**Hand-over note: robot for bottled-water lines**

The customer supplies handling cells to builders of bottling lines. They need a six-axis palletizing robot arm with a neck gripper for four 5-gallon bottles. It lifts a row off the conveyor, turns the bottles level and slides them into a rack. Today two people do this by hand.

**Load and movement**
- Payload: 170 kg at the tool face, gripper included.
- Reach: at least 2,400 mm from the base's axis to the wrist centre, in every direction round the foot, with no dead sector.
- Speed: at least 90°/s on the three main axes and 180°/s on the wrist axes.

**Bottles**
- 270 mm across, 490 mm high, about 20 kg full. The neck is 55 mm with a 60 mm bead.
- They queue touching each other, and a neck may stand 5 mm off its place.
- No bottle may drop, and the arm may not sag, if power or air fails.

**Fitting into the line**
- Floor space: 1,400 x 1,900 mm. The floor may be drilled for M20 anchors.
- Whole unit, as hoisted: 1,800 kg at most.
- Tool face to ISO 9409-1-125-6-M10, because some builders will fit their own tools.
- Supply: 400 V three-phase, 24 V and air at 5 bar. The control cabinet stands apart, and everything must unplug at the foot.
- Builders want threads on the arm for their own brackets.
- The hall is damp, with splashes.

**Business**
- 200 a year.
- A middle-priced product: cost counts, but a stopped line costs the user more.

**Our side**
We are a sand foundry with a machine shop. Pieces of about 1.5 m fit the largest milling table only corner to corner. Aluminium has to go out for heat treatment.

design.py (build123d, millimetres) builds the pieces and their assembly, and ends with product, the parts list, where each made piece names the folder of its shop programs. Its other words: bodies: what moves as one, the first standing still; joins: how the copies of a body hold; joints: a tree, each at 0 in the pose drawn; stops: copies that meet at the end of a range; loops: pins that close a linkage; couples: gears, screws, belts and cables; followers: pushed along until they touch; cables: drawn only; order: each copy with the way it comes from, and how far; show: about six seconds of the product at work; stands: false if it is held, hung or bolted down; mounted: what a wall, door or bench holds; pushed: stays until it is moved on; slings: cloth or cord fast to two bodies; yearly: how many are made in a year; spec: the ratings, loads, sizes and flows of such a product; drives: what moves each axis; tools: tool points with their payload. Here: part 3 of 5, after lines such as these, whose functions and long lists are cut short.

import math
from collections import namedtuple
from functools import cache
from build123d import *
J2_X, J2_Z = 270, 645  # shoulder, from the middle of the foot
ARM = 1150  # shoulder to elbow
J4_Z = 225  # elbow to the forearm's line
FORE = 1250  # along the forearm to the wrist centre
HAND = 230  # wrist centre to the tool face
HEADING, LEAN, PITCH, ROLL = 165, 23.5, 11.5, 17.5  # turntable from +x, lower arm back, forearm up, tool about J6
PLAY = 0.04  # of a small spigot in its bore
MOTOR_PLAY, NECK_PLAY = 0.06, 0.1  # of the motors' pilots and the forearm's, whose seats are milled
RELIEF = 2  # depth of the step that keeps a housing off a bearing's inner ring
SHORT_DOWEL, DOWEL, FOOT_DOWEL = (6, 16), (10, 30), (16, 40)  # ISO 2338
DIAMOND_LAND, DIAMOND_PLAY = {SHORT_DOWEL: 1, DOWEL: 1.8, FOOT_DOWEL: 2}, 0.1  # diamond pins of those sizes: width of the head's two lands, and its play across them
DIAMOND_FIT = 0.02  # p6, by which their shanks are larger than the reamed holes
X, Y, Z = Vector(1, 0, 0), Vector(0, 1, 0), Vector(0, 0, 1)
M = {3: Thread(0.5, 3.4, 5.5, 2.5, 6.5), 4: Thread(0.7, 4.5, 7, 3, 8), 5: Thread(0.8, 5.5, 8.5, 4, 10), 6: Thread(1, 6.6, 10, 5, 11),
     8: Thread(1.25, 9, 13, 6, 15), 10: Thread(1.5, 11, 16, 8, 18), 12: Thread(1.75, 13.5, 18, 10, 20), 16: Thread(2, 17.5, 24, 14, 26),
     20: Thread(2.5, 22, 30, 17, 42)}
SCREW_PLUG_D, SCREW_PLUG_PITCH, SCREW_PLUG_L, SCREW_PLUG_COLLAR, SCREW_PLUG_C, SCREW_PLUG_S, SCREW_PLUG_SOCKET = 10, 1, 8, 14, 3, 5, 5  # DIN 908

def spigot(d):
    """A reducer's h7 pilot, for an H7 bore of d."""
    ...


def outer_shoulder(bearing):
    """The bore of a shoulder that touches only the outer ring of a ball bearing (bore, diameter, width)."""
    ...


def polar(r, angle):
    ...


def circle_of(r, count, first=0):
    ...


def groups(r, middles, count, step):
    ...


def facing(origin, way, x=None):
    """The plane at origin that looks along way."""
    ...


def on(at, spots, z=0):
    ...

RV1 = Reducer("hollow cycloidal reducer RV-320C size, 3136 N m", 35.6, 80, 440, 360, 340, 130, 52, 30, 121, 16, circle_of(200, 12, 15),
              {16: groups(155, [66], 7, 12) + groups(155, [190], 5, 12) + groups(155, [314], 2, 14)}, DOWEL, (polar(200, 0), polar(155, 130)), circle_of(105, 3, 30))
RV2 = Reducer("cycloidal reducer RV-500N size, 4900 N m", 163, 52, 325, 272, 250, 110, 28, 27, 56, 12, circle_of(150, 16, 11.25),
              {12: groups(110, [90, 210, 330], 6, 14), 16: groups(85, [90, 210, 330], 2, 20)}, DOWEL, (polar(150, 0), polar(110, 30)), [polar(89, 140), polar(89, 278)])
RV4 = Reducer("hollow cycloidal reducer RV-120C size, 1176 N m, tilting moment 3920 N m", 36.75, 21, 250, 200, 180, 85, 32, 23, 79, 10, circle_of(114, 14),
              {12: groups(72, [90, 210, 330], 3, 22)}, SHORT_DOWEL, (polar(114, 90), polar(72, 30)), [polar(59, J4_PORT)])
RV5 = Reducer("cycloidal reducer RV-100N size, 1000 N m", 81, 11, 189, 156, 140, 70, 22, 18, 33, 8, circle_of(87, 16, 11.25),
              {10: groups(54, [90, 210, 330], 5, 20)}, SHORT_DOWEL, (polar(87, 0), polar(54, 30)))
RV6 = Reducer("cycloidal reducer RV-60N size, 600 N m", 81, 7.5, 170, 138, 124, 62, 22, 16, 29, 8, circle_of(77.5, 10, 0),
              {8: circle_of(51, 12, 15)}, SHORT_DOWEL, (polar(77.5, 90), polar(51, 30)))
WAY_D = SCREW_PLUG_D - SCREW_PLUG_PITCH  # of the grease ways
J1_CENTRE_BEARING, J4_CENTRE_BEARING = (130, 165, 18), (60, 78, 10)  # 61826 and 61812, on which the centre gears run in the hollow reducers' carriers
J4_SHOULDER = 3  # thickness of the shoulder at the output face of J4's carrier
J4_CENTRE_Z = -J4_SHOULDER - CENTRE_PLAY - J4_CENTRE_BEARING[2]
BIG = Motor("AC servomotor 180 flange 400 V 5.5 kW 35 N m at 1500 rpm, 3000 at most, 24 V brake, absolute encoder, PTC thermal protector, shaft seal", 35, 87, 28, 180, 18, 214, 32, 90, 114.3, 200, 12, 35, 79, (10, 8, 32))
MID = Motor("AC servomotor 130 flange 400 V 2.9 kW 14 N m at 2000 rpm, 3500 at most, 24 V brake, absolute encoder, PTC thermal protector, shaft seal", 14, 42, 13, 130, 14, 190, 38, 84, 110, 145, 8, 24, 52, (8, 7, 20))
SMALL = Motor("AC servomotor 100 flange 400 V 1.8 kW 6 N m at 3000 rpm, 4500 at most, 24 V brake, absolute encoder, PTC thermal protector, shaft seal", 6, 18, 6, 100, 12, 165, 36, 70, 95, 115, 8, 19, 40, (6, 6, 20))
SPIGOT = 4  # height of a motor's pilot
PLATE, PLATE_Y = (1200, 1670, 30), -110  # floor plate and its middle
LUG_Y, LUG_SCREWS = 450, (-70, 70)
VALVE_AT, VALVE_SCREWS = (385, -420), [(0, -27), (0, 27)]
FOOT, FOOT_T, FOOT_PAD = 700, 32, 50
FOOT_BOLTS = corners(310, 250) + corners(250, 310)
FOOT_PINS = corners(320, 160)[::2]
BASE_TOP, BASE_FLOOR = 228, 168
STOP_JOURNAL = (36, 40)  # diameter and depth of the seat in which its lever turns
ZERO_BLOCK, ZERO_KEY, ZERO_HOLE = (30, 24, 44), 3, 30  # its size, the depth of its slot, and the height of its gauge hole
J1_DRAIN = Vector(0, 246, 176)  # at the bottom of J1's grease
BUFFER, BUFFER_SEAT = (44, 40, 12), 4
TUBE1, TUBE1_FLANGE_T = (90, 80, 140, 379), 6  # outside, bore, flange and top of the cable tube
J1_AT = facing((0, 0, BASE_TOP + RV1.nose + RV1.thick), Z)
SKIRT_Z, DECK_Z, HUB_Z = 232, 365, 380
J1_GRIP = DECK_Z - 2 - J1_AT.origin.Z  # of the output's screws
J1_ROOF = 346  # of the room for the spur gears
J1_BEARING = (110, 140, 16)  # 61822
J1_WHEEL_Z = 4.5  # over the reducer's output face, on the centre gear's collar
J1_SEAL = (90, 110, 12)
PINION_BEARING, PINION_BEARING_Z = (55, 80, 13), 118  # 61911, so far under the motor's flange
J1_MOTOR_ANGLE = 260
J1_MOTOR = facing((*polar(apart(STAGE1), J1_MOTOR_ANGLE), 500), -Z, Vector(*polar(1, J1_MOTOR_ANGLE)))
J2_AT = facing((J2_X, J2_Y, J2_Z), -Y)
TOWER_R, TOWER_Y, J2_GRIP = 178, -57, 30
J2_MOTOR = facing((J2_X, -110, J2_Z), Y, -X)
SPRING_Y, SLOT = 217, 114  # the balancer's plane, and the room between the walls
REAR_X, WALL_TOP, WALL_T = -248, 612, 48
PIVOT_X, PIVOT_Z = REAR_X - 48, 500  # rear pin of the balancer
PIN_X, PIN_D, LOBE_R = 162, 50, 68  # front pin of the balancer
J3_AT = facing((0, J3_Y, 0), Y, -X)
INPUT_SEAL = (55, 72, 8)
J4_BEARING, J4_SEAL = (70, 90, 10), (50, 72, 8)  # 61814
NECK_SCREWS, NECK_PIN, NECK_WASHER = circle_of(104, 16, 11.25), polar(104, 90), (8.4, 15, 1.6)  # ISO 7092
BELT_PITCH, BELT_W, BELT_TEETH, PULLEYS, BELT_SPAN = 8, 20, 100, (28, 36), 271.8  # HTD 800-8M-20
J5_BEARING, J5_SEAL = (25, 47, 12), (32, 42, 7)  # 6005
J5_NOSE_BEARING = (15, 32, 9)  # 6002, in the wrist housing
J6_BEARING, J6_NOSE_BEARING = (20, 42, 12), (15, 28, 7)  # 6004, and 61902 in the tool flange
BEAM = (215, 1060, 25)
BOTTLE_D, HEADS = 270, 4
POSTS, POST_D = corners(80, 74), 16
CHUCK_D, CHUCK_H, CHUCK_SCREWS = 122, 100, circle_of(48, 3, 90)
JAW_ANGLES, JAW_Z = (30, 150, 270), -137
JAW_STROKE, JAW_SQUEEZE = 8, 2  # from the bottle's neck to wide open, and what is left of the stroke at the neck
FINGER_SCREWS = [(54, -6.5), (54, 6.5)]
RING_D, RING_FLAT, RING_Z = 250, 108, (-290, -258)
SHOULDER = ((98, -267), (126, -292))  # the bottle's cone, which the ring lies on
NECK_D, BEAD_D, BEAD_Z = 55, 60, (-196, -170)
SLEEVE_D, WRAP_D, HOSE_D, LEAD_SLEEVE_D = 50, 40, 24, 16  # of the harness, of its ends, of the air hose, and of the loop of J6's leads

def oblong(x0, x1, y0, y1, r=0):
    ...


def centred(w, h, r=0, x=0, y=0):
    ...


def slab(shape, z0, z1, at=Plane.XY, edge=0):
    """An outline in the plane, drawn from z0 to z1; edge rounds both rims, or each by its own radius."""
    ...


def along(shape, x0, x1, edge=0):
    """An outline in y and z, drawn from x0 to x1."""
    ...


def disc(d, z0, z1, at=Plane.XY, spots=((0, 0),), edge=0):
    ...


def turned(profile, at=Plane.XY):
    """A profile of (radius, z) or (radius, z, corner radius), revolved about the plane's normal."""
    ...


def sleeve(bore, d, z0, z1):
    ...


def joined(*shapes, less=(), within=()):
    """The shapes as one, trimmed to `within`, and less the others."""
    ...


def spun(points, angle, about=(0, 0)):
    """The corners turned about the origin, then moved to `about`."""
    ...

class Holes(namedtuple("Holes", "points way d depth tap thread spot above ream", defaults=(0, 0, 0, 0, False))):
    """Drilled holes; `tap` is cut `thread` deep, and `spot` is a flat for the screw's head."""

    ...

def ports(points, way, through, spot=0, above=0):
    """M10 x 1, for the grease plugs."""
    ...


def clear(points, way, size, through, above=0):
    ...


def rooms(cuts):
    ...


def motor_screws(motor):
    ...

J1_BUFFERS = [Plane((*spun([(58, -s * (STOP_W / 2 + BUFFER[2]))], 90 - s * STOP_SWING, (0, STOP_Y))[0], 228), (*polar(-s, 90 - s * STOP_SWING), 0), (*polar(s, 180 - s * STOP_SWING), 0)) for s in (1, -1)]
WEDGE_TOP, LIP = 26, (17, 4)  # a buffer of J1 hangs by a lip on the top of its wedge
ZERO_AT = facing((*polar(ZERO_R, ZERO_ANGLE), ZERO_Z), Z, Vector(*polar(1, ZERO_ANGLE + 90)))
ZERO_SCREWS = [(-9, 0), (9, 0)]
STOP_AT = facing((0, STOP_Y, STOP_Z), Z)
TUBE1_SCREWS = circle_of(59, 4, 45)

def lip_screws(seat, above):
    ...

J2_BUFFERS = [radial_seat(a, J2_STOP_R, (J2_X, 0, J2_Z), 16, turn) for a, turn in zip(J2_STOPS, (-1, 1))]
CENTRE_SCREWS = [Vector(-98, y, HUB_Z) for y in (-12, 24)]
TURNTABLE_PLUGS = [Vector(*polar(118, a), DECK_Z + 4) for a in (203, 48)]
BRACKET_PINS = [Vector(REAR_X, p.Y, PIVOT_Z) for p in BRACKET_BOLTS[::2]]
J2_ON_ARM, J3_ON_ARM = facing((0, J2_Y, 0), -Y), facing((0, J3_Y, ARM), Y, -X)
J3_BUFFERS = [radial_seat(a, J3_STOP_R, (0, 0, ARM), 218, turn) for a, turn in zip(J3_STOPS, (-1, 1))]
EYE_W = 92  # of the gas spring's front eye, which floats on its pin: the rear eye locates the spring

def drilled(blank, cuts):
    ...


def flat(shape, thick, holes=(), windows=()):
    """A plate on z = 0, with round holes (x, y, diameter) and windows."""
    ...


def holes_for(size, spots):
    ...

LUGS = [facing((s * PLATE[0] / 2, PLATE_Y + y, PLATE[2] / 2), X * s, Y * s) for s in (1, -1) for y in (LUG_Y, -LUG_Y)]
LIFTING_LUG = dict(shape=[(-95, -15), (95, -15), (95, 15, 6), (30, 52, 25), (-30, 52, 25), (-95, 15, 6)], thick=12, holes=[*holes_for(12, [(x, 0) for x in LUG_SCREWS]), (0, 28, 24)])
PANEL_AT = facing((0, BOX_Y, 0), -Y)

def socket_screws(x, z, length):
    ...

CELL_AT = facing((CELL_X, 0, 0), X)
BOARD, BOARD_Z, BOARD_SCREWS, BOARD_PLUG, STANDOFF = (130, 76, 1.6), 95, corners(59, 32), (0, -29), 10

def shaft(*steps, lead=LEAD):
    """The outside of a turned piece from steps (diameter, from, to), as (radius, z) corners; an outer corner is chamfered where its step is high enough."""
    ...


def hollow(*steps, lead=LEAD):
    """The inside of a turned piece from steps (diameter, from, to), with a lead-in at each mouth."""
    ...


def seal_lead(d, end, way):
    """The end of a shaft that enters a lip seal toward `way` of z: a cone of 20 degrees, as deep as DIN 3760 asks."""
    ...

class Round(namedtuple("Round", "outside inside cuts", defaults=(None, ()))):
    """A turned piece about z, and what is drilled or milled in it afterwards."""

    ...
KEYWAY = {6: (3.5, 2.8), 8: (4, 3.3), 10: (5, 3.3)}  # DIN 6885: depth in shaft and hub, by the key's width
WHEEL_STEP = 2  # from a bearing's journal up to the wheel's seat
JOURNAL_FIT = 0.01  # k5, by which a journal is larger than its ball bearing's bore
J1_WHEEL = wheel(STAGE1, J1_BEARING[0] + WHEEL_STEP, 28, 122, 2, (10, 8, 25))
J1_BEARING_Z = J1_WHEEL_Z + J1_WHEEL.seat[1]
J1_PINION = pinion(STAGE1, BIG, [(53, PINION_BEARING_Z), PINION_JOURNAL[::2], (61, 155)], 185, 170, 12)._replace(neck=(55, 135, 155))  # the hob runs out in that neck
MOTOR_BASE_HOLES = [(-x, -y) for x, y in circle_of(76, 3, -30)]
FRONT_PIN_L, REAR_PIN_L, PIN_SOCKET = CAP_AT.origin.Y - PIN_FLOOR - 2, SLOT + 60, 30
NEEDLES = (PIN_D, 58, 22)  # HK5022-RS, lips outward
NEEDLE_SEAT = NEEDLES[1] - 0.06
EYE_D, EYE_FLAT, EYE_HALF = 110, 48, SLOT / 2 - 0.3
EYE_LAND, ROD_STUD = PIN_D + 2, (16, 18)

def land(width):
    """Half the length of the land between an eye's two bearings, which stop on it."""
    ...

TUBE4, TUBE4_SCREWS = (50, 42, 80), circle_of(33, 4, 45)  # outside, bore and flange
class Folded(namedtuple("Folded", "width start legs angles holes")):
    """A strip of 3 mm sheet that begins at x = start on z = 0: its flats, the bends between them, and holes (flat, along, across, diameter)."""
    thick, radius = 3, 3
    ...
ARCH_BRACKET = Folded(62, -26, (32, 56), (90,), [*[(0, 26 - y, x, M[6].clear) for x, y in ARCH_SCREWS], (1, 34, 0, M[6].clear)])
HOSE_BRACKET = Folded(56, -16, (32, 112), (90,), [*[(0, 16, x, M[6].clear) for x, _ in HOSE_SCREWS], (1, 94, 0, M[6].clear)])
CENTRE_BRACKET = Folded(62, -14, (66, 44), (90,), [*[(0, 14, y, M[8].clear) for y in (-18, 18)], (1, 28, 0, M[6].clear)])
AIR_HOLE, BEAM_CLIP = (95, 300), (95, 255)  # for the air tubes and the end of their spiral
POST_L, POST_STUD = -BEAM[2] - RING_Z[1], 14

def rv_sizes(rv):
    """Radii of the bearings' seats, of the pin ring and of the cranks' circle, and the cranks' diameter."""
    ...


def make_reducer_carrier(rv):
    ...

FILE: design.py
def make_j4_carrier():
    """Its bore ends in a seat and a shoulder, which keep the centre gear off the forearm's adapter."""
    seat = hollow((J4_CENTRE_BEARING[1], J4_CENTRE_Z - RELIEF, -J4_SHOULDER), (outer_shoulder(J4_CENTRE_BEARING), -J4_SHOULDER, 0), lead=0.3)
    return joined(make_reducer_carrier(RV4), Round([(RV4.bore / 2, J4_CENTRE_Z - RELIEF), (RV4.bore / 2, 0)], seat).part())


def make_cycloid_disc(rv):
    _, pins, cranks, d = rv_sizes(rv)
    with BuildPart() as plate:
        with BuildSketch():
            with Locations((0, 0.8)):
                Circle(pins - 1)
            Circle(rv.bore / 2 + 2, mode=Mode.SUBTRACT)
            with PolarLocations(cranks, 3):
                Circle(d / 2, mode=Mode.SUBTRACT)
            with PolarLocations(cranks, 3, 60):
                Circle(0.7 * d + 2, mode=Mode.SUBTRACT)
            for x, y in rv.ways:  # the second disc lies the other way up
                with Locations((x, y), (x, -y)):
                    Circle(WAY_D / 2, mode=Mode.SUBTRACT)
        extrude(amount=0.085 * rv.length, both=True)
    return plate.part


def make_crankshaft(rv):
    _, _, cranks, d = rv_sizes(rv)
    return Round(shaft((2 * cranks - rv.bore, -0.98 * rv.length, -0.91 * rv.length), (d - PLAY, -0.91 * rv.length, -0.32 * rv.length), lead=0.3)).part()


def make_main_bearing(rv):
    return sleeve(2 * rv_sizes(rv)[0] + PLAY, rv.output + 2, -0.06 * rv.length + 0.02, 0.06 * rv.length - 0.02)


def make_reducer_seal(rv):
    """Its lip is drawn free, 0.6 into the carrier."""
    return sleeve(spigot(rv.output) - 1.2, rv.output + 8, -15, -8)


def key_slot(d, key, z):
    """A closed keyway on +x of a shaft, about z."""
    return along(centred(key[0] + 0.02, key[2] + 0.1, key[0] / 2, 0, z), d / 2 - KEYWAY[key[0]][0], d)


def nose(bearing, z=0):
    """The steps of an input shaft at the reducer's output: a shoulder for the inner ring, and from z a k5 journal."""
    return [(bearing[0] + 4, z - RELIEF, z), (bearing[0] + JOURNAL_FIT, z, z + bearing[2])]


def make_centre_gear(rv, gear, bore, shoulder, end, far, more=()):
    """The reducer's input: from `shoulder` toward `end` it carries the wheel, then a bearing on a k5 journal."""
    step = shoulder + math.copysign(gear.seat[1] - 0.3, end - shoulder)
    steps = sorted([(rv.bore - 1, *sorted((far, shoulder))), (gear.bore - 0.02, *sorted((shoulder, step))), (gear.bore - WHEEL_STEP + JOURNAL_FIT, *sorted((step, end))), *more], key=lambda s: s[1])
    blank = Round(shaft(*steps, lead=0.5), hollow((bore, steps[0][1], steps[-1][2])) if bore else None).part()
    return joined(blank, less=[key_slot(gear.bore, gear.key, shoulder + math.copysign(gear.seat[1] / 2, end - shoulder))])


def make_j1_centre_gear():
    """It has a bearing on each side of the wheel, and stands by a collar on the lower one's inner ring."""
    bore, _, width = J1_CENTRE_BEARING
    collar = Round(shaft((bore + JOURNAL_FIT, -width, 0), (bore + 8, 0, J1_WHEEL_Z), lead=0.5), hollow((J1_BEARING[0], -width, J1_WHEEL_Z), lead=0))
    return joined(make_centre_gear(RV1, J1_WHEEL, TUBE1[0] + 4, J1_WHEEL_Z, J1_BEARING_Z + J1_BEARING[2], 3 - RV1.length), collar.part())


def make_input_gear(end, floor):
    """The input gear of J2 or J3, in its motor's coordinates."""
    blank = Round(shaft((INPUT_SEAL[0], SPIGOT + 2, end)), hollow((BIG.shaft, SPIGOT + 2, BIG.reach), (M[12].clear, BIG.reach, floor), (M[12].spot, floor, end))).part()
    return joined(blank, less=[slab(oblong(0, BIG.shaft / 2 + KEYWAY[10][1], -5, 5), 0, BIG.key[2] + 14)])


J5_SHAFT = (-130, -98, J5_BEARING[2] - 98)  # from the reducer's output face: the shaft's end, and both faces of the bearing
J5_KEY = (8, 7, 20)


def make_j5_input_shaft():
    """It runs in a bearing at each end; the end screw clamps pulley and inner ring against the shoulder on which the seal runs."""
    outer = shaft((J5_BEARING[0] - 0.02, *J5_SHAFT[:2]), (J5_BEARING[0] + JOURNAL_FIT, *J5_SHAFT[1:]), lead=0.5)[:-2] + [((J5_BEARING[0] + JOURNAL_FIT) / 2, J5_SHAFT[2])]
    inner = seal_lead(J5_SEAL[0], J5_SHAFT[2], -1) + shaft((J5_SEAL[0], J5_SHAFT[2], -RELIEF), *nose(J5_NOSE_BEARING), lead=0.5)[2:]
    blank = Round(outer + inner, None, [Holes([Z * J5_SHAFT[0]], -Z, 8, 20)]).part()
    return joined(blank, less=[key_slot(J5_BEARING[0], J5_KEY, J5_SHAFT[0] + 14)])


# ================================================================ bought: servomotors, their insides
def motor_bore(motor):
    return motor.square - 2 * M[motor.screw].head - 4


def end_screw(motor):
    return {35: 12, 24: 8, 19: 6}[motor.shaft]


SOCKET_D, SOCKET_L = 23, 26  # M23 x 1


def motor_sockets(motor):
    """The mouths of the power and the encoder socket."""
    way = {BIG: -Y, MID: X, SMALL: Z}[motor]
    feet = [Vector(motor.square / 2, 0, 24 - motor.body), Vector(motor.cap_d / 2, 0, -motor.body - motor.cap / 2)]
    if motor is SMALL:
        return [facing(feet[0] + Vector(16, -16, 16), way), facing(feet[0] + Vector(16, 16, 34), way)]
    return [facing(foot + X * 16 + way * SOCKET_L * (motor is BIG), way) for foot in feet]

def make_motor(motor):
    half, screws, head = motor.square / 2, motor_screws(motor), M[motor.screw].head
    cut = 2 * half - (motor.circle - head - 3) * math.sqrt(0.5)  # the corners give room to the screws' heads
    octagon = lambda h, c: [p for a in range(4) for p in spun([(h, h - c, 3), (h - c, h, 3)], 90 * a)]
    power, signal = motor_sockets(motor)
    with BuildPart() as case:
        add(slab(centred(motor.square, motor.square, motor.square / 10), -motor.flange, 0))
        add(Round(shaft((motor.pilot - MOTOR_PLAY, -2, SPIGOT))).part())
        add(slab(octagon(half - 2, cut - 4), 48 - motor.body, -motor.flange))  # stator frame
        add(slab(octagon(half, cut), -motor.body, 50 - motor.body, edge=(2.5, 0)))  # brake housing
        add(slab(octagon(motor.cap_d / 2, motor.cap_d / 4), -motor.body - motor.cap, -motor.body, edge=(2.5, 0)))  # encoder cap
        for mouth in (power, signal):
            add(disc(SOCKET_D, -SOCKET_L, 0, mouth))
            if motor is not MID:  # angled sockets
                add(disc(26, -34, 12, facing(mouth.origin - mouth.z_dir * SOCKET_L, X), edge=(0, 5)))
        add([disc(M[motor.screw].clear, -motor.flange, 1, spots=screws),
             turned([(0, 9), (motor.shaft / 2 + 3.5, 9), (motor.shaft / 2 + 3.5, -6), (motor.shaft + 4, -6), (motor.shaft + 4, -22), (motor_bore(motor) / 2, -22), (motor_bore(motor) / 2, 18 - motor.body),
                     (motor.shaft + 4, 18 - motor.body), (motor.shaft + 4, 2 - motor.body), (motor.cap_d / 2 - 9, 2 - motor.body), (motor.cap_d / 2 - 9, 4 - motor.body - motor.cap), (0, 4 - motor.body - motor.cap)])], mode=Mode.SUBTRACT)
    return case.part


def make_stator(motor):
    return sleeve(0.58 * motor_bore(motor), motor_bore(motor), 62 - motor.body, -28)


def make_brake(motor):
    return sleeve(motor.shaft + 8, motor_bore(motor), 20 - motor.body, 52 - motor.body)


def make_encoder(motor):
    return sleeve(13, motor.cap_d - 18, 8 - motor.body - motor.cap, -6 - motor.body)


def make_motor_bearing(motor):
    return sleeve(motor.shaft + 5 + PLAY, 2 * motor.shaft + 8, 0, 16)


def make_rotor(motor):
    journal = motor.shaft + 5
    blank = Round(shaft((12, 10 - motor.body - motor.cap, 2 - motor.body), (journal, 2 - motor.body, 66 - motor.body), (0.58 * motor_bore(motor) - 2, 66 - motor.body, -32), (journal + 6, -32, -22.05),
                        (journal, -22.05, SPIGOT + 1), (motor.shaft - 0.02, SPIGOT + 1, motor.reach), lead=0.5), None, [Holes([Z * motor.reach], Z, end_screw(motor), 2.5 * end_screw(motor))]).part()
    return joined(blank, less=[key_slot(motor.shaft, motor.key, 12 + motor.key[2] / 2)])


PLUG_L = 52


def make_motor_plug():
    """M23 plug: its coupling nut goes over the socket."""
    return turned([(SOCKET_D / 2, -10), (13.5, -10), (13.5, 10), (11.5, 11), (11.5, 32), (12.5, 33), (12.5, 43), (9, PLUG_L), (0, PLUG_L), (0, 0), (SOCKET_D / 2, 0)])


# ================================================================ bought: belt drive
def pulley_r(teeth):
    return teeth * BELT_PITCH / (2 * math.pi)


def make_belt():
    """Drawn from its back to the land between its teeth."""
    def loop(off):
        a, b = (pulley_r(n) + off for n in PULLEYS)
        slope = math.degrees(math.asin((b - a) / BELT_SPAN))
        with BuildSketch() as sketch:
            with BuildLine():
                first = ThreePointArc(polar(a, 90 + slope), (-a, 0), polar(a, -90 - slope))
                second = ThreePointArc(*spun([polar(b, 90 + slope), (b, 0), polar(b, -90 - slope)], 0, (BELT_SPAN, 0)))
                Line(first @ 0, second @ 0)
                Line(first @ 1, second @ 1)
            make_face()
        return sketch.face()
    return joined(slab(loop(1.55), -BELT_W / 2, BELT_W / 2), less=[slab(loop(-0.69), -BELT_W, BELT_W)])


PULLEY_END = 14.5  # from the belt's middle; 0.5 beyond the shaft's end, so that the end washer clamps the pulley
PULLEY_HUBS = ((44, 33), (32, 18))  # diameter and reach: the motor's pulley has its key in the hub, the reducer's stands on a bearing's inner ring


def make_pulley(teeth, bore, hub_d, hub, flanged):
    """HTD 8M, about the belt's middle; its hub reaches back to a shoulder."""
    r = pulley_r(teeth) - 0.69
    with BuildPart() as pulley:
        add(disc(2 * r, -12, 12))
        add(disc(5.4, -12, 12, spots=circle_of(r - 0.7, teeth)), mode=Mode.SUBTRACT)
        for z0, z1 in ((-14, -12), (12, PULLEY_END)):
            add(disc(2 * r + 9 if flanged else bore + 15, z0, z1))
        add(disc(hub_d, -hub, -13))
        add([disc(bore, -hub - 1, 15), slab(oblong(0, bore / 2 + KEYWAY[8][1], -4, 4), -hub - 1, 15)], mode=Mode.SUBTRACT)
    return pulley.part


# ================================================================ bought: gas spring, along x from its front pin
FRONT_AT = Vector(J2_X, 0, J2_Z) + Vector(polar(PIN_X, LEAN)[0], SPRING_Y, polar(PIN_X, LEAN)[1])
REAR_AT = Vector(PIVOT_X, SPRING_Y, PIVOT_Z)
SPRING_L, SPRING_D, SPRING_BODY, ROD_D = (REAR_AT - FRONT_AT).length, 95, 388, 50
SPRING_TRAVEL = (-171, 4)  # the arm takes it from +1.6 to -150, and to -159 on the buffer
PISTON = (318, 346)
ALONG_X = facing((0, 0, 0), X)
EYE_PLUG = Vector(-40, 0, 0)  # greases the front eye
BAND_W, BELLOWS_T, BELLOWS_END = 12, 2, SPRING_L - 80
BANDS = {"Cylinder band": (SPRING_D, SPRING_BODY - 20), "Rod band": (ROD_D, BELLOWS_END - BAND_W - 2)}  # what each grips, and where it begins


def make_gas_spring():
    with BuildPart() as spring:
        add(disc(84, -EYE_W / 2, EYE_W / 2, edge=2))
        add(turned([(0, 20), (36, 20), (36, 48), (SPRING_D / 2, 52, 3), (SPRING_D / 2, SPRING_BODY, 3), (0, SPRING_BODY)], ALONG_X))
        add([disc(EYE_LAND, -60, 60), *[disc(NEEDLE_SEAT, s * land(EYE_W), s * 60) for s in (1, -1)], disc(72, PISTON[0] + SPRING_TRAVEL[0], PISTON[1] + SPRING_TRAVEL[1], ALONG_X), disc(ROD_D + 0.06, PISTON[0], SPRING_BODY + 1, ALONG_X)], mode=Mode.SUBTRACT)
        add(rooms([ports([EYE_PLUG], -X, 16, 16, 3)]), mode=Mode.SUBTRACT)
    return spring.part


def make_gas_spring_rod():
    end, r, stud = SPRING_L - EYE_FLAT, ROD_STUD[0] / 2, ROD_STUD[1]
    return joined(turned([(0, PISTON[0]), (35.97, PISTON[0]), (35.97, PISTON[1]), (ROD_D / 2, PISTON[1]), (ROD_D / 2, end), (r, end), (r, end + stud), (0, end + stud)], ALONG_X))


def make_bellows():
    folds, first, last = 7, SPRING_BODY + 6, BELLOWS_END - 30
    step = (last - first) / folds
    line = [(SPRING_D / 2, SPRING_BODY - 22), (SPRING_D / 2, SPRING_BODY + 2), *[p for k in range(folds) for p in ((35, first + (k + 0.35) * step), (46 - k, first + (k + 0.85) * step))], (ROD_D / 2, last + 10), (ROD_D / 2, BELLOWS_END)]
    beads = [ALONG_X.location * sleeve(d + BELLOWS_T, d + 2 * BELLOWS_T + 2, x + z, x + z + 2) for d, x in BANDS.values() for z in (-2, BAND_W)]
    return joined(turned(line + [(r + BELLOWS_T, z) for r, z in line[::-1]], ALONG_X), *beads)


def make_band(d):
    """A steel band between two beads at an end of the bellows."""
    return sleeve(d + 2 * BELLOWS_T, d + 2 * BELLOWS_T + 2, 0, BAND_W)


# ================================================================ bought: gripper heads, fittings and standard parts
def jaw_section(more=0):
    return [(s * y, z) for s, side in ((1, 1), (-1, -1)) for y, z in [(12 + more, JAW_Z), (12 + more, JAW_Z + 18 - more), (17 + more, JAW_Z + 18 - more), (17 + more, JAW_Z + 26 + more)][::side]]


AIR_TEES, TEE_HALF, TEE_BORE, TEE_DEPTH = [Vector(AIR_HOLE[0], 0, z) for z in (-55, -100)], 18, 6, 11


def make_air_gripper():
    """Three-jaw parallel gripper with sensor grooves, a non-return valve on its two ports, and a push-in tee for each."""
    with BuildPart() as body:
        add(disc(CHUCK_D, -BEAM[2] - CHUCK_H, -BEAM[2], edge=1))
        add(disc(12, -BEAM[2] - CHUCK_H - 1, -BEAM[2] + 1, spots=groups(CHUCK_D / 2 + 2, (90, 210, 330), 2, 36)), mode=Mode.SUBTRACT)
        for angle in JAW_ANGLES:
            add(Rot(0, 0, angle) * along(jaw_section(0.04), 12 - JAW_SQUEEZE, 70), mode=Mode.SUBTRACT)
        add(rooms([Holes(on(Plane.XY, CHUCK_SCREWS, -BEAM[2]), Z, 8, 20)]), mode=Mode.SUBTRACT)
        for tee in AIR_TEES:
            add(disc(12, -36, 0, facing(tee, X)))
            add(disc(14, -TEE_HALF, TEE_HALF, facing(tee, Y)))
            add([disc(TEE_BORE, TEE_HALF - TEE_DEPTH, TEE_HALF, facing(tee, way)) for way in (Y, -Y)], mode=Mode.SUBTRACT)
        add(along(centred(24, 62, 3, 0, (AIR_TEES[0].Z + AIR_TEES[1].Z) / 2), CHUCK_D / 2 + 1, 86))  # block of the non-return valve
    return body.part


def make_base_jaw():
    return drilled(along(jaw_section(), 12, 61), [Holes(on(Plane.XY, FINGER_SCREWS, JAW_Z), -Z, 6, 14)])


def make_bottle():
    """5 gallons, 490 high."""
    r = BOTTLE_D / 2
    skin = [(BEAD_D / 2, BEAD_Z[1]), (BEAD_D / 2, BEAD_Z[0]), (NECK_D / 2, BEAD_Z[0]), (NECK_D / 2, -244), (60, -251), (84, -258), *SHOULDER, (r, -312), (r, -350), (128, -358), (128, -436), (133, -444), (133, -478),
            (128, -486), (128, -594), (r, -602), (r, -636), (126, -653), (108, -660), (0, -660)]
    with BuildPart() as bottle:
        add(turned([(0, BEAD_Z[1]), *skin]))
        add(turned([(0, BEAD_Z[1] + 1), (24, BEAD_Z[1] + 1), (24, -246), *[(x - 1.5, z - 1.5 if z > -300 else max(z, -658.5)) for x, z in skin[4:-1]], (0, -658.5)]), mode=Mode.SUBTRACT)
    return bottle.part


def make_socket(length):
    """Bulkhead housing of a rectangular plug, with its insert and locking levers."""
    with BuildPart() as socket:
        add(flat(centred(45, length + 20, 4), 4, holes_for(4, socket_screws(0, 0, length))))
        add(slab(centred(43, length, 4), 4, 28))
        add(slab(centred(34, length - 12, 2), -20, 0))
        for y in (-length / 3, length / 3):
            for x in (-23, 23):
                add(along(centred(10, 30, 4, y, 26), x - 1.5, x + 1.5))
    return socket.part


HOOD_L = 112


def make_plug_hood(length):
    with BuildPart() as hood:
        add(slab(centred(43, length, 4), 28, 84, edge=(0, 3)))
        with BuildSketch(Plane.XY.offset(84)):
            RegularPolygon(17, 6)
        extrude(amount=16)
        add(disc(26, 100, HOOD_L, edge=(0, 4)))
    return hood.part


def make_bulkhead_union():
    return hexagon(17, 5, disc(14, -16, 20), less=[disc(6, -17, 21)])


def make_union_nut():
    return hexagon(17, 5, less=[disc(14, -1, 6)])


VALVE_PORTS = [Vector(-30, 0, z) for z in (62, 34)]


def make_valve():
    """5/2 valve on its foot, coil uppermost."""
    with BuildPart() as valve:
        add(flat(centred(36, 68, 4), 8, holes_for(5, VALVE_SCREWS)))
        add(slab(centred(35, 24, 2), 8, 88))
        add(slab(centred(26, 22, 3), 88, 134))
        for port in VALVE_PORTS:
            add(disc(14, -14, 0, facing(port, -X)))
        add(disc(14, 0, 30, facing((0, 0, 48), X)))
    return valve.part


def make_coil_plug():
    """It stands on the side of the valve's coil, in the valve's coordinates."""
    return slab(oblong(-52, -13, -13, 13, 3), 102, 130)


def make_clip(d):
    """A lined band clip on an M6 stud; what it holds runs along x."""
    with BuildPart() as clip:
        add(facing((0, 0, clip_height(d)), X).location * sleeve(d + 1, d + 5, -7, 7))
        with BuildSketch():
            RegularPolygon(6.4, 6)
        extrude(amount=6)
        add(disc(6, -12, 0))
    return clip.part


def clip_height(d):
    return d / 2 + 7


def make_buffer():
    """Its screw lies sunk, on the steel back."""
    return drilled(slab(centred(*BUFFER[:2], 3), 0, BUFFER[2]), [clear([Z * BUFFER_SEAT], Z, 6, BUFFER_SEAT + 1, BUFFER[2])])


def make_angle_buffer():
    w, h, t = BUFFER
    top = WEDGE_TOP + LIP[1]
    angle = along([(-h / 2, 0), (WEDGE_TOP, 0), (WEDGE_TOP, -LIP[0]), (top, -LIP[0]), (top, t, 3), (-h / 2, t, 3)], -w / 2, w / 2)
    return drilled(angle, [clear(lip_screws(Plane.XY, LIP[1]), Y, 5, LIP[1] + 1)])


def make_ring(bore, d, width):
    """A bearing or a washer."""
    return sleeve(bore, d, 0, width)


def make_shaft_seal(bore, d, w):
    """Its air side lies on z = 0."""
    r, h = bore / 2, (d - bore) / 2
    ring = [(0.93, 0), (1, 0.1), (1, 0.9), (0.93, 1), (0.76, 1), (0.72, 0.95), (0.72, 0.28)]
    lip = [(0.3, 0.28), (0.25, 0.42), (0.3, 0.56), (0.3, 0.76), (0.36, 0.8), (0.36, 0.88), (0.3, 0.95), (0.23, 0.95), (0, 0.72), (0.205, 0.28), (0.22, 0)]
    with BuildPart() as seal:
        with BuildSketch(Plane.XZ):
            with BuildLine():
                Polyline(*[(r + a * h, b * w) for a, b in ring], *[(r + a * w, b * w) for a, b in lip], close=True)
            make_face()
            with Locations((r + 0.34 * w, 0.66 * w)):
                Circle(0.07 * w)  # the garter spring
        revolve(axis=Axis.Z)
    return seal.part


def make_key(width, high, length):
    with BuildPart() as key:
        with BuildSketch():
            SlotOverall(length, width)
        extrude(amount=high)
        chamfer(key.faces().sort_by(Axis.Z)[0].edges() + key.faces().sort_by(Axis.Z)[-1].edges(), 0.5 if width > 8 else 0.3)
    return key.part


def hex_socket(key, top, depth):
    with BuildPart() as socket:
        with BuildSketch(Plane.XY.offset(top)):
            RegularPolygon(key / 2, 6, major_radius=False)
        extrude(amount=-depth)
    return socket.part


def shank(size, length):
    return [(0, -length), (size / 2 - 0.6, -length), (size / 2, 0.6 - length), (size / 2, 0)]


def make_cap_screw(size, length):
    r = M[size].head / 2
    return joined(turned([*shank(size, length), (r, 0), (r, 0.9 * size), (r - 0.1 * size, size), (0, size)]), less=[hex_socket(M[size].key, size, 0.55 * size)])


def make_button_screw(size, length):
    r, high = 0.875 * size, 0.55 * size
    return joined(turned([*shank(size, length), (r, 0), (r, 0.15 * high), (0.7 * r, 0.7 * high), (0.45 * r, high), (0, high)]), less=[hex_socket(0.62 * size, high, 0.6 * high)])


def hexagon(flats, high, *more, less=()):
    with BuildPart() as part:
        with BuildSketch():
            RegularPolygon(flats / 2, 6, major_radius=False)
        extrude(amount=high)
    return joined(part.part, *more, less=less)


def make_foot_bolt():
    return hexagon(30, 12.5, turned([*shank(20, 80), (0, 0)]))


def make_nut():
    return hexagon(10, 5.2, less=[disc(6, -1, 6)])


def make_shoulder_screw():
    """16 f9 x 70, M12; the shoulder's end lies on z = 0."""
    skin = [(0, -18), (4.95, -18), (6, -16.95), (6, -4), (4.785, -4), (4.785, 0), (7.5, 0), (7.975, 0.5), (7.975, 68), (7.5, 68), (7.5, 70), (12, 70), (12, 79), (11, 80), (0, 80)]
    return joined(turned(skin), less=[hex_socket(8, 80, 6.6)])


def make_grease_plug():
    r, pitch, collar = SCREW_PLUG_D / 2, SCREW_PLUG_PITCH, SCREW_PLUG_COLLAR / 2
    skin = [(0, -SCREW_PLUG_L), (r - 0.7 * pitch, -SCREW_PLUG_L), (r, 0.7 * pitch - SCREW_PLUG_L), (r, -1.5 * pitch), (r - 0.8 * pitch, -1.5 * pitch), (r - 0.8 * pitch, 0),
            (collar, 0), (collar, SCREW_PLUG_C - 0.5), (collar - 0.5, SCREW_PLUG_C), (0, SCREW_PLUG_C)]
    return joined(turned(skin), less=[hex_socket(SCREW_PLUG_S, SCREW_PLUG_C, SCREW_PLUG_SOCKET)])


EARTH_LUG_END = (18.4, 0, 2.8)


def make_earth_lug():
    barrel = disc(5.6, 12.2, EARTH_LUG_END[0], facing((0, 0, EARTH_LUG_END[2]), X))
    return joined(disc(12, 0, 1), slab(oblong(0, 12.8, -2.4, 2.4), 0, 1), barrel, less=[disc(6.4, -1, 2)])


def make_blanking_plug():
    return Round(shaft((TEE_BORE, -TEE_DEPTH, 0), (9, 0, 8), lead=0.5)).part()


def make_cable_bush():
    """It guards the leads from the tube's edge, and leaves them free to twist."""
    return Round(shaft((TUBE4[1] + 0.6, -14, 0), (48, 0, 3)), hollow((36, -14, 3), lead=1.5)).part()


def make_standoff():
    return sleeve(3, 4.2, 0, STANDOFF)


def make_dowel(d, length):
    return Round(shaft((d, 0, length), lead=d / 10)).part()


def make_diamond_pin(d, length):
    """Its round shank is pressed in; its head bears on two lands across y, and leaves the hole free along x."""
    r, half = (d - DIAMOND_PLAY) / 2, DIAMOND_LAND[d, length] / 2
    edge = math.sqrt(r ** 2 - half ** 2)
    flank = [(half, -d), (half, -edge), (0.4 * d, 0), (half, edge), (half, d), (d, d), (d, -d)]
    blank = Round(shaft((d + DIAMOND_FIT, 0, length / 2), (2 * r, length / 2, length), lead=d / 10)).part()
    return joined(blank, less=[slab(spun(flank, angle), length / 2, length) for angle in (0, 180)])


# ================================================================ where the links stand
Link = namedtuple("Link", "body frame")
FLOOR = Link("base", Location())
BASE = Link("base", Pos(0, 0, PLATE[2]))
TABLE = Link("turntable", BASE.frame * Rot(0, 0, HEADING))
LOWER = Link("lower arm", TABLE.frame * Pos(J2_X, 0, J2_Z) * Rot(0, -LEAN, 0))
ELBOW = Link("elbow", LOWER.frame * Pos(0, 0, ARM) * Rot(0, LEAN - PITCH, 0))
FOREARM = Link("forearm", ELBOW.frame * Pos(0, 0, J4_Z))
WRIST = Link("wrist", FOREARM.frame * Pos(FORE, 0, 0) * Rot(0, PITCH, 0))
TOOL = Link("tool", WRIST.frame * Pos(0, 0, -HAND) * Rot(0, 0, ROLL))


def within(link, at, body=None):
    """A frame that stands at a plane or place of the link."""
    return Link(body or link.body, link.frame * (at.location if isinstance(at, Plane) else at))


def point(link, p=(0, 0, 0)):
    return [round(v, 3) for v in (link.frame * Pos(p)).position]


def way_of(link, v):
    return [round(c, 6) for c in ((link.frame * Pos(v)).position - link.frame.position).normalized()]


# ================================================================ pieces
YELLOW, BLACK = "#e39a14 paint", "black paint"
PIECES, COPIES, BODIES, JOINS, JOINTS, COUPLES = {}, {}, {"base": []}, [], [], []


def made(material, finish, *names):
    for name in names:
        PIECES[name] = {"folder": name.lower().replace(" ", "_"), "material": material, "finish": finish}


def bought(name, what, material="steel", finish="bright steel", grams=None, **more):
    PIECES[name] = {"bought": what, "material": material, "finish": finish, **({"grams": round(grams, 1)} if grams else {}), **more}


def thread(male, size, start, end, pitch=None):
    return {"male": male, "d": size, "pitch": pitch or M[size].pitch, "from": list(start), "to": list(end)}


made("ductile iron", YELLOW, "Base", "Turntable", "J2 motor base", "Lower arm", "Elbow housing", "Wrist housing")
made("aluminium A356", YELLOW, "Forearm", "Belt cover")  # the forearm's casting goes out for T6 (yield 165 MPa) before it is machined
made("steel C45", YELLOW, "Bracket cheek", "Rod eye", "Forearm adapter")
made("alloy steel 42CrMo4", YELLOW, "Stop lever")
made("steel C45", "blackened steel", "Pin cap", "Tool flange", "Centring ring", "J1 cable tube", "J4 cable tube")
made("steel C45", "zinc steel", "Zero block")
made("case-hardening steel 16MnCr5", "bright steel", "J1 wheel", "J1 pinion", "J4 wheel", "J4 pinion", "J6 wheel", "J6 pinion")
made("bearing steel 100Cr6", "bright steel", "Front pin", "Rear pin")
made("mild steel S235", "#5f6462 paint", "Floor plate")
made("mild steel S235", YELLOW, "Connector plate", "Battery cover")
made("mild steel S235", BLACK, "Lifting lug", "Harness guide", "Saddle", "Arch bracket", "Hose bracket", "Centre bracket")
made("mild steel S235", "zinc steel", "Bearing retainer", "Clamp bar")
made("aluminium 5052-H32", BLACK, "Rating plate")
made("aluminium 6061-T6", "aluminium", "Beam", "Shoulder ring", "Finger")
made("aluminium 6061-T6", "black anodised aluminium", "Wrist cap")
made("stainless steel 303", "stainless steel", "Post")
made("FR4", "green plastic", "Battery board")
PIECES["Post"]["threads"] = [thread(True, 8, (0, 0, -2), (0, 0, -POST_STUD))]
PIECES["Shoulder ring"]["threads"] = [thread(False, 8, (x, y, RING_Z[1]), (x, y, RING_Z[1] - 15)) for x, y in POSTS]

REDUCERS = {"J1": RV1, "Arm": RV2, "J4": RV4, "J5": RV5, "J6": RV6}
for size, rv in REDUCERS.items():
    for part, share, finish in (("reducer case", 0.29, YELLOW if size in ("Arm", "J4", "J5") else "blackened steel"), ("reducer carrier", 0.43, "bright steel"), ("cycloid disc", 0.075, "bright steel"),
                                ("crankshaft", 0.015 if rv.bore < 60 else 0.008, "bright steel"), ("main bearing", 0.025, "bright steel"), ("reducer seal", 0.002, "black rubber")):
        bought(f"{size} {part}", rv.name, "rubber NBR" if "seal" in part else "hardened alloy steel", finish, rv.kg * 1000 * share)
    PIECES[f"{size} reducer carrier"]["threads"] = [thread(False, d, (x, y, 0), (x, y, 0.5 - 0.28 * rv.length)) for d, spots in rv.studs.items() for x, y in spots]
for name, rv, grams in (("J1 centre gear", RV1, 5500), ("J2 input gear", RV2, 2900), ("J3 input gear", RV2, 2000), ("J4 centre gear", RV4, 2100), ("J5 input shaft", RV5, 600), ("J6 input shaft", RV6, 370)):
    bought(name, rv.name, "hardened alloy steel", grams=grams)
for name, rv, grams in (("J1 centre bearing", RV1, 930), ("J4 centre bearing", RV4, 110)):
    bought(name, rv.name, "bearing steel 100Cr6", grams=grams)
PIECES["J5 input shaft"]["threads"] = [thread(False, 8, (0, 0, J5_SHAFT[0]), (0, 0, J5_SHAFT[0] + 20))]

MOTORS = {"Large": BIG, "Middle": MID, "Small": SMALL}
for size, motor in MOTORS.items():
    for part, share, material, finish in (("motor", 0.34, "aluminium", BLACK), ("stator", 0.3, "steel and copper", "copper"), ("rotor", 0.19, "steel", "bright steel"), ("brake", 0.12, "steel", "zinc steel"),
                                          ("encoder", 0.01, "plastic", "green plastic"), ("motor bearing", 0.016, "steel", "bright steel")):
        bought(f"{size} {part}", motor.name, material, finish, motor.kg * 1000 * share)
    PIECES[f"{size} rotor"]["threads"] = [thread(False, end_screw(motor), (0, 0, motor.reach), (0, 0, motor.reach - 2.5 * end_screw(motor)))]
    PIECES[f"{size} motor"]["threads"] = [thread(True, SOCKET_D, mouth.origin, mouth.origin - mouth.z_dir * 10, 1) for mouth in motor_sockets(motor)]
bought("Power plug", "keyed round plug M23, 6 poles, 630 V 30 A, with cord grip", "brass", "nickel", 110, threads=[thread(False, SOCKET_D, (0, 0, 0), (0, 0, -10), 1)])
bought("Encoder plug", "keyed round plug M23, 12 poles, shielded, with cord grip", "brass", "nickel", 90, threads=[thread(False, SOCKET_D, (0, 0, 0), (0, 0, -10), 1)])

SEALED = "2RS, sealed and greased for life"  # the open bearings lie in their reducer's grease
RINGS = {"J1 gear bearing": ("ball bearing 61822", J1_BEARING, 500), "J4 gear bearing": ("ball bearing 61814", J4_BEARING, 140), "J6 shaft bearing": ("ball bearing 6004", J6_BEARING, 69),
         "J1 pinion bearing": (f"ball bearing 61911-{SEALED}", PINION_BEARING, 185), "J5 shaft bearing": (f"ball bearing 6005-{SEALED}", J5_BEARING, 80),
         "J5 nose bearing": (f"ball bearing 6002-{SEALED}", J5_NOSE_BEARING, 30), "J6 nose bearing": (f"ball bearing 61902-{SEALED}", J6_NOSE_BEARING, 16),
         "Needle bearing": ("drawn cup needle bearing HK5022-RS, sealed on one side", NEEDLES, 76)}
for name, (what, sizes, grams) in RINGS.items():
    bought(name, f"{what}, {sizes[0]} x {sizes[1]} x {sizes[2]}", "bearing steel 100Cr6", grams=grams)
for name, sizes, grams in (("J1 tube seal", J1_SEAL, 82.9), ("Input seal", INPUT_SEAL, 32), ("J4 tube seal", J4_SEAL, 37.1), ("J5 shaft seal", J5_SEAL, 8)):
    bought(name, "rotary shaft seal {} x {} x {}, type A, nbr".format(*sizes), "rubber", "black rubber", grams)
bought("Belt", f"timing belt round-tooth {BELT_PITCH} mm, {BELT_W} wide, endless, {BELT_PITCH * BELT_TEETH} long, {BELT_TEETH} teeth", "rubber", "black rubber", 77)
bought("Motor pulley", "timing pulley HTD 8M, 28 teeth, 20 mm belt, bore 24, keyway", grams=750)
bought("Reducer pulley", "timing pulley HTD 8M, 36 teeth, 20 mm belt, bore 25, keyway", grams=1150)
bought("End washer", "shaft end washer 8.4 x 32 x 2", finish="zinc steel", grams=12)
bought("Neck washer", "hardened washer ISO 7092, 300 HV, {} x {} x {}".format(*NECK_WASHER), finish=YELLOW, grams=1.5)
GAS_SPRING = "nitrogen gas spring 95 x 175 stroke, rod 50, 150 bar, 30 kN rising to 46 kN"
bought("Gas spring", GAS_SPRING, finish=BLACK, grams=14000, threads=[thread(False, SCREW_PLUG_D, EYE_PLUG, EYE_PLUG + X * 12, SCREW_PLUG_PITCH)])
bought("Gas spring rod", GAS_SPRING, finish="chrome", grams=6000, threads=[thread(True, ROD_STUD[0], (SPRING_L - EYE_FLAT, 0, 0), (SPRING_L - EYE_FLAT + ROD_STUD[1], 0, 0))])
bought("Bellows", GAS_SPRING, "rubber", "black rubber", 200)
for name, grams in (("Cylinder band", 30), ("Rod band", 16)):
    bought(name, GAS_SPRING, "stainless steel", "stainless steel", grams)
bought("Buffer", "polyurethane buffer 44 x 40 x 12, bonded to a steel back", "polyurethane", "black rubber", 68)
bought("Angle buffer", "polyurethane buffer 44 x 50 x 12, bonded to a steel angle", "polyurethane", "black rubber", 110)
for name, d in (("Harness clip", SLEEVE_D), ("Hose clip", HOSE_D), ("Lead clip", LEAD_SLEEVE_D)):
    bought(name, f"rubber-lined band clip {d} mm that swivels on its M6 stud", "stainless steel", "stainless steel", d, threads=[thread(True, 6, (0, 0, 0), (0, 0, -12))])
for size, what in (("16B", "heavy-duty connector size 16B, modular, 9 poles 690 V 70 A and 12 poles 10 A, coded"), ("10B", "heavy-duty connector size 10B, 42 poles, coded")):
    bought(f"Socket {size}", what, "aluminium", "grey paint", 220)
    bought(f"Plug hood {size}", what, "aluminium", "grey paint", 330)
UNION = "push-in bulkhead union, 8 mm tube, 10 bar"
bought("Bulkhead union", UNION, "brass", "nickel", 35, threads=[thread(True, 14, (0, 0, 0), (0, 0, -16), 1)])
bought("Union nut", "lock nut M14 x 1 of the bulkhead union", "brass", "nickel", 4, threads=[thread(False, 14, (0, 0, 0), (0, 0, 5), 1)])
AIR_VALVE = "pneumatic solenoid valve 5/2, G1/4, 24 V DC 3 W, on a foot, with a sealed plug for its coil"
bought("Air valve", AIR_VALVE, "aluminium", "dark grey paint", 295)
bought("Coil plug", AIR_VALVE, "plastic", "black plastic", 25)
AIR_GRIPPER = "three-jaw parallel gripper with its double-acting air cylinder, bore 100, 10 mm a jaw, 750 N at 5 bar, of which a spring keeps 200 without air; with a non-return valve on its closing port, unlocked by pressure at the opening port"
bought("Air gripper", AIR_GRIPPER, "aluminium", "aluminium", 3000, threads=[thread(False, 8, (x, y, -BEAM[2]), (x, y, -BEAM[2] - 20)) for x, y in CHUCK_SCREWS])
bought("Base jaw", AIR_GRIPPER, grams=260, threads=[thread(False, 6, (x, y, JAW_Z), (x, y, JAW_Z + 14)) for x, y in FINGER_SCREWS])
bought("Bottle", "5-gallon water bottle, 55 mm neck, empty", "PC", "#8fb4e3 plastic", 760, prop=True)
bought("Grease plug", "screw plug DIN908 M10x1, steel, hexagon socket 5", "mild steel S235", YELLOW, 7.3, threads=[thread(True, SCREW_PLUG_D, (0, 0, -1.5), (0, 0, -SCREW_PLUG_L), SCREW_PLUG_PITCH)])
bought("Shoulder screw", "shoulder screw 16 x 70, M12, ISO 7379, 12.9", "alloy steel 12.9", YELLOW, 155, threads=[thread(True, 12, (0, 0, -4), (0, 0, -18))])
bought("Earth lug", "bare crimp ring terminal M6, 4-6 mm2", "copper, tinned", "tin", 1.9)
bought("Lock washer", "spring lock washer M6, DIN 127 B, 6.1 x 11.8 x 1.6", finish="zinc steel", grams=0.8)
bought("Blanking plug", "blanking plug for a 6 mm push-in fitting", "POM", "black plastic", 1)
bought("Cable bush", "open cable grommet for a 42 mm tube, bore 36", "rubber NBR", "black rubber", 10)
PIECES.update({"Foot bolt": {"bought": "ISO4017 M20x80"}, "Foot washer": {"bought": "ISO7089 M20"}, "Nut": {"bought": "ISO4032 M6"}, "Standoff": {"bought": f"STANDOFF M3x{STANDOFF}"}})
DOWELS = {SHORT_DOWEL: "Short dowel", DOWEL: "Dowel", FOOT_DOWEL: "Foot dowel"}
PIECES.update({name: {"bought": "ISO2338 {}x{}".format(*sizes)} for sizes, name in DOWELS.items()})
DIAMOND_PINS = {SHORT_DOWEL: "Short diamond pin", DOWEL: "Diamond pin", FOOT_DOWEL: "Foot diamond pin"}
for (d, length), name in DIAMOND_PINS.items():
    bought(name, f"diamond locating pin, shank {d} p6, head {d - DIAMOND_PLAY:g}, {length} long, hardened and ground", "hardened alloy steel")


# ================================================================ copies, in their order of assembly
def copy(piece, link, at=None):
    """One more copy of the piece; gives its name."""
    COPIES.setdefault(piece, []).append((within(link, at) if at is not None else link).frame)
    BODIES.setdefault(link.body, []).append(f"{piece}-{len(COPIES[piece])}")
    return BODIES[link.body][-1]


def put(names, link, way=Z, travel=150):
    return {"put": [names] if isinstance(names, str) else names, "from": way_of(link, way), "travel": travel}


def fit(piece, link, at=None, way=Z, travel=150):
    """A copy that comes from `way` of its own frame."""
    frame = within(link, at) if at is not None else link
    return put(copy(piece, frame), frame, way, travel)


def each(piece, link, points, way, travel=20):
    return put([copy(piece, link, facing(p, way)) for p in points], link, way, travel)


def via(step, link, *moves):
    """The step with a way in of several moves, from its place outward."""
    return {"put": step["put"], "path": [[round(c * Vector(move).length, 3) for c in way_of(link, move)] for move in moves]}


def screws(size, length, link, points, way, kind="Screw", travel=0):
    name = f"{kind} M{size}x{length}"
    PIECES[name] = {"bought": f"{'ISO7380' if 'button' in kind.lower() else 'ISO4762'} M{size}x{length}", "finish": {"Painted": YELLOW, "Black": "blackened steel"}.get(kind.split()[0], "zinc steel")}
    return each(name, link, points, way, travel or length + 2)


def aside(name, steps, link, way=Z, travel=300):
    """Steps that are done on the bench, and then go on as one."""
    return [{"group": name, "steps": steps}, put("@" + name, link, way, travel)]


def pressed(step, into):
    JOINS.extend([name, into, "press"] for name in step["put"])
    return step


def hinge(name, link, moves, frame, limits=None, **more):
    JOINTS.append({"name": name, "type": "hinge", "on": link.body, "moves": moves, "at": point(frame), "axis": way_of(frame, Z), **({"range": limits} if limits else {}), **more})


def key(link, d, sizes, z):
    name = "Key {}x{}x{}".format(*sizes)
    bought(name, "parallel key DIN6885 A {} x {} x {}, steel C45".format(*sizes), "steel C45", grams=math.prod(sizes) * 0.0074)
    return fit(name, link, facing((d / 2 - KEYWAY[sizes[0]][0], 0, z), X, Z), travel=20)


def reducer(size, case, carrier):
    """All parts of a reducer but its input; the case comes first, then the carrier."""
    rv = REDUCERS[size]
    return [copy(f"{size} reducer case", case), copy(f"{size} reducer carrier", carrier), copy(f"{size} reducer seal", case),
            *[copy(f"{size} main bearing", case, Pos(0, 0, -f * rv.length)) for f in (0.34, 0.84)],
            *[copy(f"{size} cycloid disc", carrier, Pos(0, 0, -f * rv.length) * Rot(turn, 0, 0)) for f, turn in ((0.5, 0), (0.68, 180))],
            *[copy(f"{size} crankshaft", carrier, Pos(*p)) for p in circle_of(rv_sizes(rv)[2], 3)]]


def dowels(sizes, link, points, way, into):
    """Dowels, pressed half their length into a face that looks along `way`."""
    return pressed(each(DOWELS[sizes], link, [p - way * sizes[1] / 2 for p in points], way, sizes[1]), into)


def diamond_pin(sizes, link, spot, z, way, into):
    """The same for a diamond pin, which only clocks: it is turned to give way along the line from the frame's axis."""
    return pressed(fit(DIAMOND_PINS[sizes], link, facing(Vector(*spot, z) - way * sizes[1] / 2, way, Vector(spot)), travel=sizes[1]), into)


def case_pin(rv, case, into):
    return diamond_pin(rv.dowel, case, rv.pins[0], -rv.nose - rv.thick, Z, into)


def output_pin(rv, carrier, into):
    """It is pressed into the link before that meets the carrier, so that the press never loads the reducer's bearings."""
    return diamond_pin(rv.dowel, carrier, rv.pins[1], 0, -Z, into)


def case_screws(rv, case, length, kind="Screw"):
    return screws(rv.screw, length, case, on(Plane.XY, rv.circle, -rv.nose), Z, kind)


def output_screws(rv, carrier, grip, lengths, kind="Screw", travel=0):
    return [screws(size, length, carrier, on(Plane.XY, spots, grip), Z, kind, travel) for (size, spots), length in zip(rv.studs.items(), lengths)]


DRIVE_PARTS, LEADS = {}, {}


def plugs(joint):
    return [fit(plug, mouth, travel=20) for plug, mouth in zip(("Power plug", "Encoder plug"), LEADS[joint])]

def servo(joint, size, link, at, turn=0):
    """A motor on the bench with its key, and with its plugs unless they would hide its screws; gives the steps and the frame of its rotor."""
    motor, case = MOTORS[size], within(link, at)
    rotor = within(case, Rot(0, 0, turn), f"{joint} rotor")
    parts = [copy(f"{size} motor", case), copy(f"{size} rotor", rotor), *[copy(f"{size} {part}", case) for part in ("stator", "brake", "encoder")],
             *[copy(f"{size} motor bearing", case, Pos(0, 0, z)) for z in (-22, 2 - motor.body)]]
    hinge(rotor.body, link, rotor.body, case)
    DRIVE_PARTS[joint], LEADS[joint] = parts[:2], [within(case, mouth) for mouth in motor_sockets(motor)]
    return [put(parts, case, -Z), *(plugs(joint) if motor is not BIG else []), key(rotor, motor.shaft, motor.key, 12 + motor.key[2] / 2)], rotor


def bolt_motor(joint, motor, steps, link, at, length, travel=260):
    case = within(link, at)
    return [*aside(f"{joint} motor", steps, case, -Z, travel), screws(motor.screw, length, case, on(Plane.XY, motor_screws(motor), -motor.flange), -Z, travel=travel if motor is BIG else 0),
            *(plugs(joint) if motor is BIG else [])]


def toward(at, target):
    """The angle in the plane at which the target lies."""
    p = at.to_local_coords(Vector(target))
    return math.degrees(math.atan2(p.Y, p.X))


def geared_motor(joint, size, link, at, gear, wheel_at, screw_length, bolt_length, bearing_z=0):
    """A motor whose pinion turns a gap toward the wheel; a long pinion has its bearing pressed on first."""
    motor, name = MOTORS[size], f"{joint} pinion"
    steps, rotor = servo(joint, size, link, at, toward(at, wheel_at) + 180 / gear.teeth)
    pinion_on = [fit(name, rotor, travel=90)]
    if bearing_z:
        pinion_on = aside(name, [*pinion_on, pressed(fit(f"{name} bearing", rotor, Pos(0, 0, bearing_z), -Z, bearing_z + 20), f"{name}-1")], rotor, Z, 90)
    steps += [*pinion_on, screws(end_screw(motor), screw_length, rotor, [Z * gear.blank.inside[-2][1]], Z)]
    return bolt_motor(joint, motor, steps, link, at, bolt_length)


def direct_motor(joint, link, at, floor, screw_length):
    steps, rotor = servo(joint, "Large", link, at)
    steps += [fit(f"{joint} input gear", rotor, travel=90), screws(12, screw_length, rotor, [Z * floor], Z)]
    return bolt_motor(joint, BIG, steps, link, at, 35)


def clip(piece, link, at, nut=True):
    """A clip on a bracket's face, with its nut behind."""
    frame = within(link, at)
    return [fit(piece, frame, travel=15), *([fit("Nut", frame, facing((0, 0, -Folded.thick), -Z), travel=12)] if nut else [])]


def buffers(link, seats):
    return [step for seat in seats for step in (fit("Buffer", link, seat, travel=15), screws(6, 12, within(link, seat), [Z * BUFFER_SEAT], Z, "Button screw"))]


def on_flat(bracket, under=False):
    """Where the clip stands on a bracket: at its last hole, with the run along the bend on the arch and hose brackets, and across it on the others."""
    k, x, y, _ = bracket.holes[-1]
    at = bracket.flats()[k]
    return Plane(at.from_local_coords((x, y, 0 if under else Folded.thick)), at.y_dir if bracket in (ARCH_BRACKET, HOSE_BRACKET) else at.x_dir, -at.z_dir if under else at.z_dir)


# Screws on reducers, motor shafts and the tool flange are of class 12.9, and all are set with thread locker, which also seals the grease plugs.
# The faces of reducers, motors and cable tubes are laid in flange sealant. Each gear room is filled with grease through one plug and vented by another:
# J1 from the base up to the turntable, J3 from the motor's side to the arm's dish, J4 from the elbow to the forearm's adapter, all through the reducer; J2, J5 and J6 from its back.
ORDER = []

# floor plate and base
PANEL, CELL = within(BASE, PANEL_AT), within(BASE, CELL_AT)
ORDER += [fit("Floor plate", FLOOR)]
for at in LUGS:
    ORDER += [fit("Lifting lug", FLOOR, at, travel=30), screws(12, 30, within(FLOOR, at), [Vector(x, 0, LIFTING_LUG["thick"]) for x in LUG_SCREWS], Z, "Black screw")]
ORDER += [dowels(FOOT_DOWEL, BASE, on(Plane.XY, FOOT_PINS[:1]), Z, "Floor plate-1"), diamond_pin(FOOT_DOWEL, BASE, FOOT_PINS[1], 0, Z, "Floor plate-1"),
          fit("Base", BASE, travel=50), each("Grease plug", BASE, [J1_DRAIN], Y, 10),
          each("Foot washer", BASE, on(Plane.XY, FOOT_BOLTS, FOOT_PAD), Z), each("Foot bolt", BASE, on(Plane.XY, FOOT_BOLTS, FOOT_PAD + 3), Z, 82),
          fit("J1 cable tube", BASE, Pos(0, 0, BASE_FLOOR), travel=100), screws(6, 12, BASE, on(Plane.XY, TUBE1_SCREWS, BASE_FLOOR + TUBE1_FLANGE_T), Z, "Button screw")]

# stop and zero mark of J1
LEVER = within(BASE, STOP_AT, "stop lever")
ORDER += [*[fit("Angle buffer", BASE, seat, Y, 80) for seat in J1_BUFFERS], screws(5, 12, BASE, [p for seat in J1_BUFFERS for p in lip_screws(seat, LIP[1])], Z, "Black button screw"),
          fit("Stop lever", LEVER, travel=100), fit("Shoulder screw", BASE, STOP_AT.offset(-STOP_JOURNAL[1]), travel=140),
          fit("Zero block", BASE, ZERO_AT, travel=80), screws(5, 45, BASE, on(ZERO_AT, ZERO_SCREWS, ZERO_BLOCK[2] - 7), Z)]

# J1
CASE1, CARRIER1 = within(BASE, J1_AT), within(TABLE, J1_AT)
CASE2, CARRIER2 = within(LOWER, J2_ON_ARM), within(TABLE, J2_AT)
GEAR1 = within(CARRIER1, Rot(0, 0, J1_MOTOR_ANGLE), "J1 centre gear")
ORDER += [case_pin(RV1, CASE1, "Base-1"),
          *aside("J1 reducer", [put([*reducer("J1", CASE1, CARRIER1), copy("J1 centre gear", GEAR1), copy("J1 centre bearing", GEAR1, Pos(0, 0, -J1_CENTRE_BEARING[2]))], CASE1),
                                key(GEAR1, J1_WHEEL.bore, J1_WHEEL.key, (J1_WHEEL_Z + J1_BEARING_Z) / 2),
                                fit("J1 wheel", GEAR1, Pos(0, 0, J1_WHEEL_Z), travel=80), pressed(fit("J1 gear bearing", GEAR1, Pos(0, 0, J1_BEARING_Z), travel=50), "J1 centre gear-1")], BASE, Z, 230),
          case_screws(RV1, CASE1, 55),
          *aside("turntable", [fit("Turntable", TABLE), pressed(fit("J1 tube seal", TABLE, facing(Z * (J1_ROOF + 15 + RELIEF + J1_SEAL[2]), -Z), travel=160), "Turntable-1"),
                               output_pin(RV1, CARRIER1, "Turntable-1"), output_pin(RV2, CARRIER2, "Turntable-1"), dowels(DOWEL, TABLE, BRACKET_PINS[:1], -X, "Turntable-1"),
                               diamond_pin(DOWEL, within(TABLE, facing(BRACKET_PINS[0], -X)), (-SLOT - WALL_T, 0), 0, Z, "Turntable-1")], TABLE, Z, 180),
          *output_screws(RV1, CARRIER1, J1_GRIP, [80], "Painted screw", 480), each("Grease plug", TABLE, TURNTABLE_PLUGS, Z, 480),
          *geared_motor("J1", "Large", TABLE, J1_MOTOR, J1_PINION, (0, 0, 0), 110, 35, PINION_BEARING_Z)]
CENTRE = within(TABLE, facing((CENTRE_SCREWS[0].X, 6, HUB_Z), Z))
CENTRE_CLIP = within(CENTRE, on_flat(CENTRE_BRACKET, True))
ORDER += [*aside("centre bracket", [fit("Centre bracket", CENTRE), *clip("Harness clip", CENTRE_CLIP, Location())], TABLE, Z, 60), screws(8, 16, TABLE, [p + Z * Folded.thick for p in CENTRE_SCREWS], Z)]

# J2
CASE3, CARRIER3 = within(ELBOW, J3_AT), within(LOWER, J3_ON_ARM)
MOTOR_BASE = within(TABLE, J2_MOTOR)
ORDER += [*buffers(TABLE, J2_BUFFERS),
          *aside("lower arm", [fit("Lower arm", LOWER), case_pin(RV2, CASE2, "Lower arm-1"), output_pin(RV2, CARRIER3, "Lower arm-1"),
                               put(reducer("Arm", CASE2, CARRIER2), CASE2), case_screws(RV2, CASE2, 45), *buffers(LOWER, J3_BUFFERS)], TABLE, Y, 70),
          *output_screws(RV2, CARRIER2, J2_GRIP, [50, 55]),
          *aside("J2 motor base", [fit("J2 motor base", MOTOR_BASE), pressed(fit("Input seal", MOTOR_BASE, Pos(0, 0, SPIGOT + 2), -Z, 30), "J2 motor base-1")], TABLE, -Y, 30),
          screws(10, 55, MOTOR_BASE, on(Plane.XY, MOTOR_BASE_HOLES, 15), -Z), *direct_motor("J2", TABLE, J2_MOTOR, 170, 110)]

# balancer: the front pin goes in while the bracket's bolts are 4 mm slack, and these then draw the spring in
SPRING = within(TABLE, Plane(FRONT_AT, REAR_AT - FRONT_AT, Y), "gas spring")
ROD = Link("gas spring rod", SPRING.frame)
EYE = within(ROD, Pos(SPRING_L, 0, 0))
CHEEKS = [within(TABLE, Plane(REAR_AT + Y * s * SLOT / 2, -X, Y * s)) for s in (1, -1)]
steps = [put([copy("Gas spring", SPRING), copy("Gas spring rod", ROD), copy("Bellows", SPRING), *[copy(name, link, ALONG_X.offset(BANDS[name][1])) for name, link in zip(BANDS, (SPRING, ROD))]], SPRING),
         fit("Rod eye", EYE, way=X, travel=30), *[each("Grease plug", EYE, [way * (EYE_D / 2 - 2)], way, 10) for way in (X, Y)], each("Grease plug", SPRING, [EYE_PLUG], -X, 10)]
for eye, width, into in ((SPRING, EYE_W, "Gas spring-1"), (EYE, SLOT, "Rod eye-1")):
    steps += [pressed(fit("Needle bearing", eye, facing(Z * s * land(width), Z * s), travel=30), into) for s in (1, -1)]
steps += [fit("Rear pin", CHEEKS[0], Pos(0, 0, PIN_SOCKET - REAR_PIN_L), travel=160)]
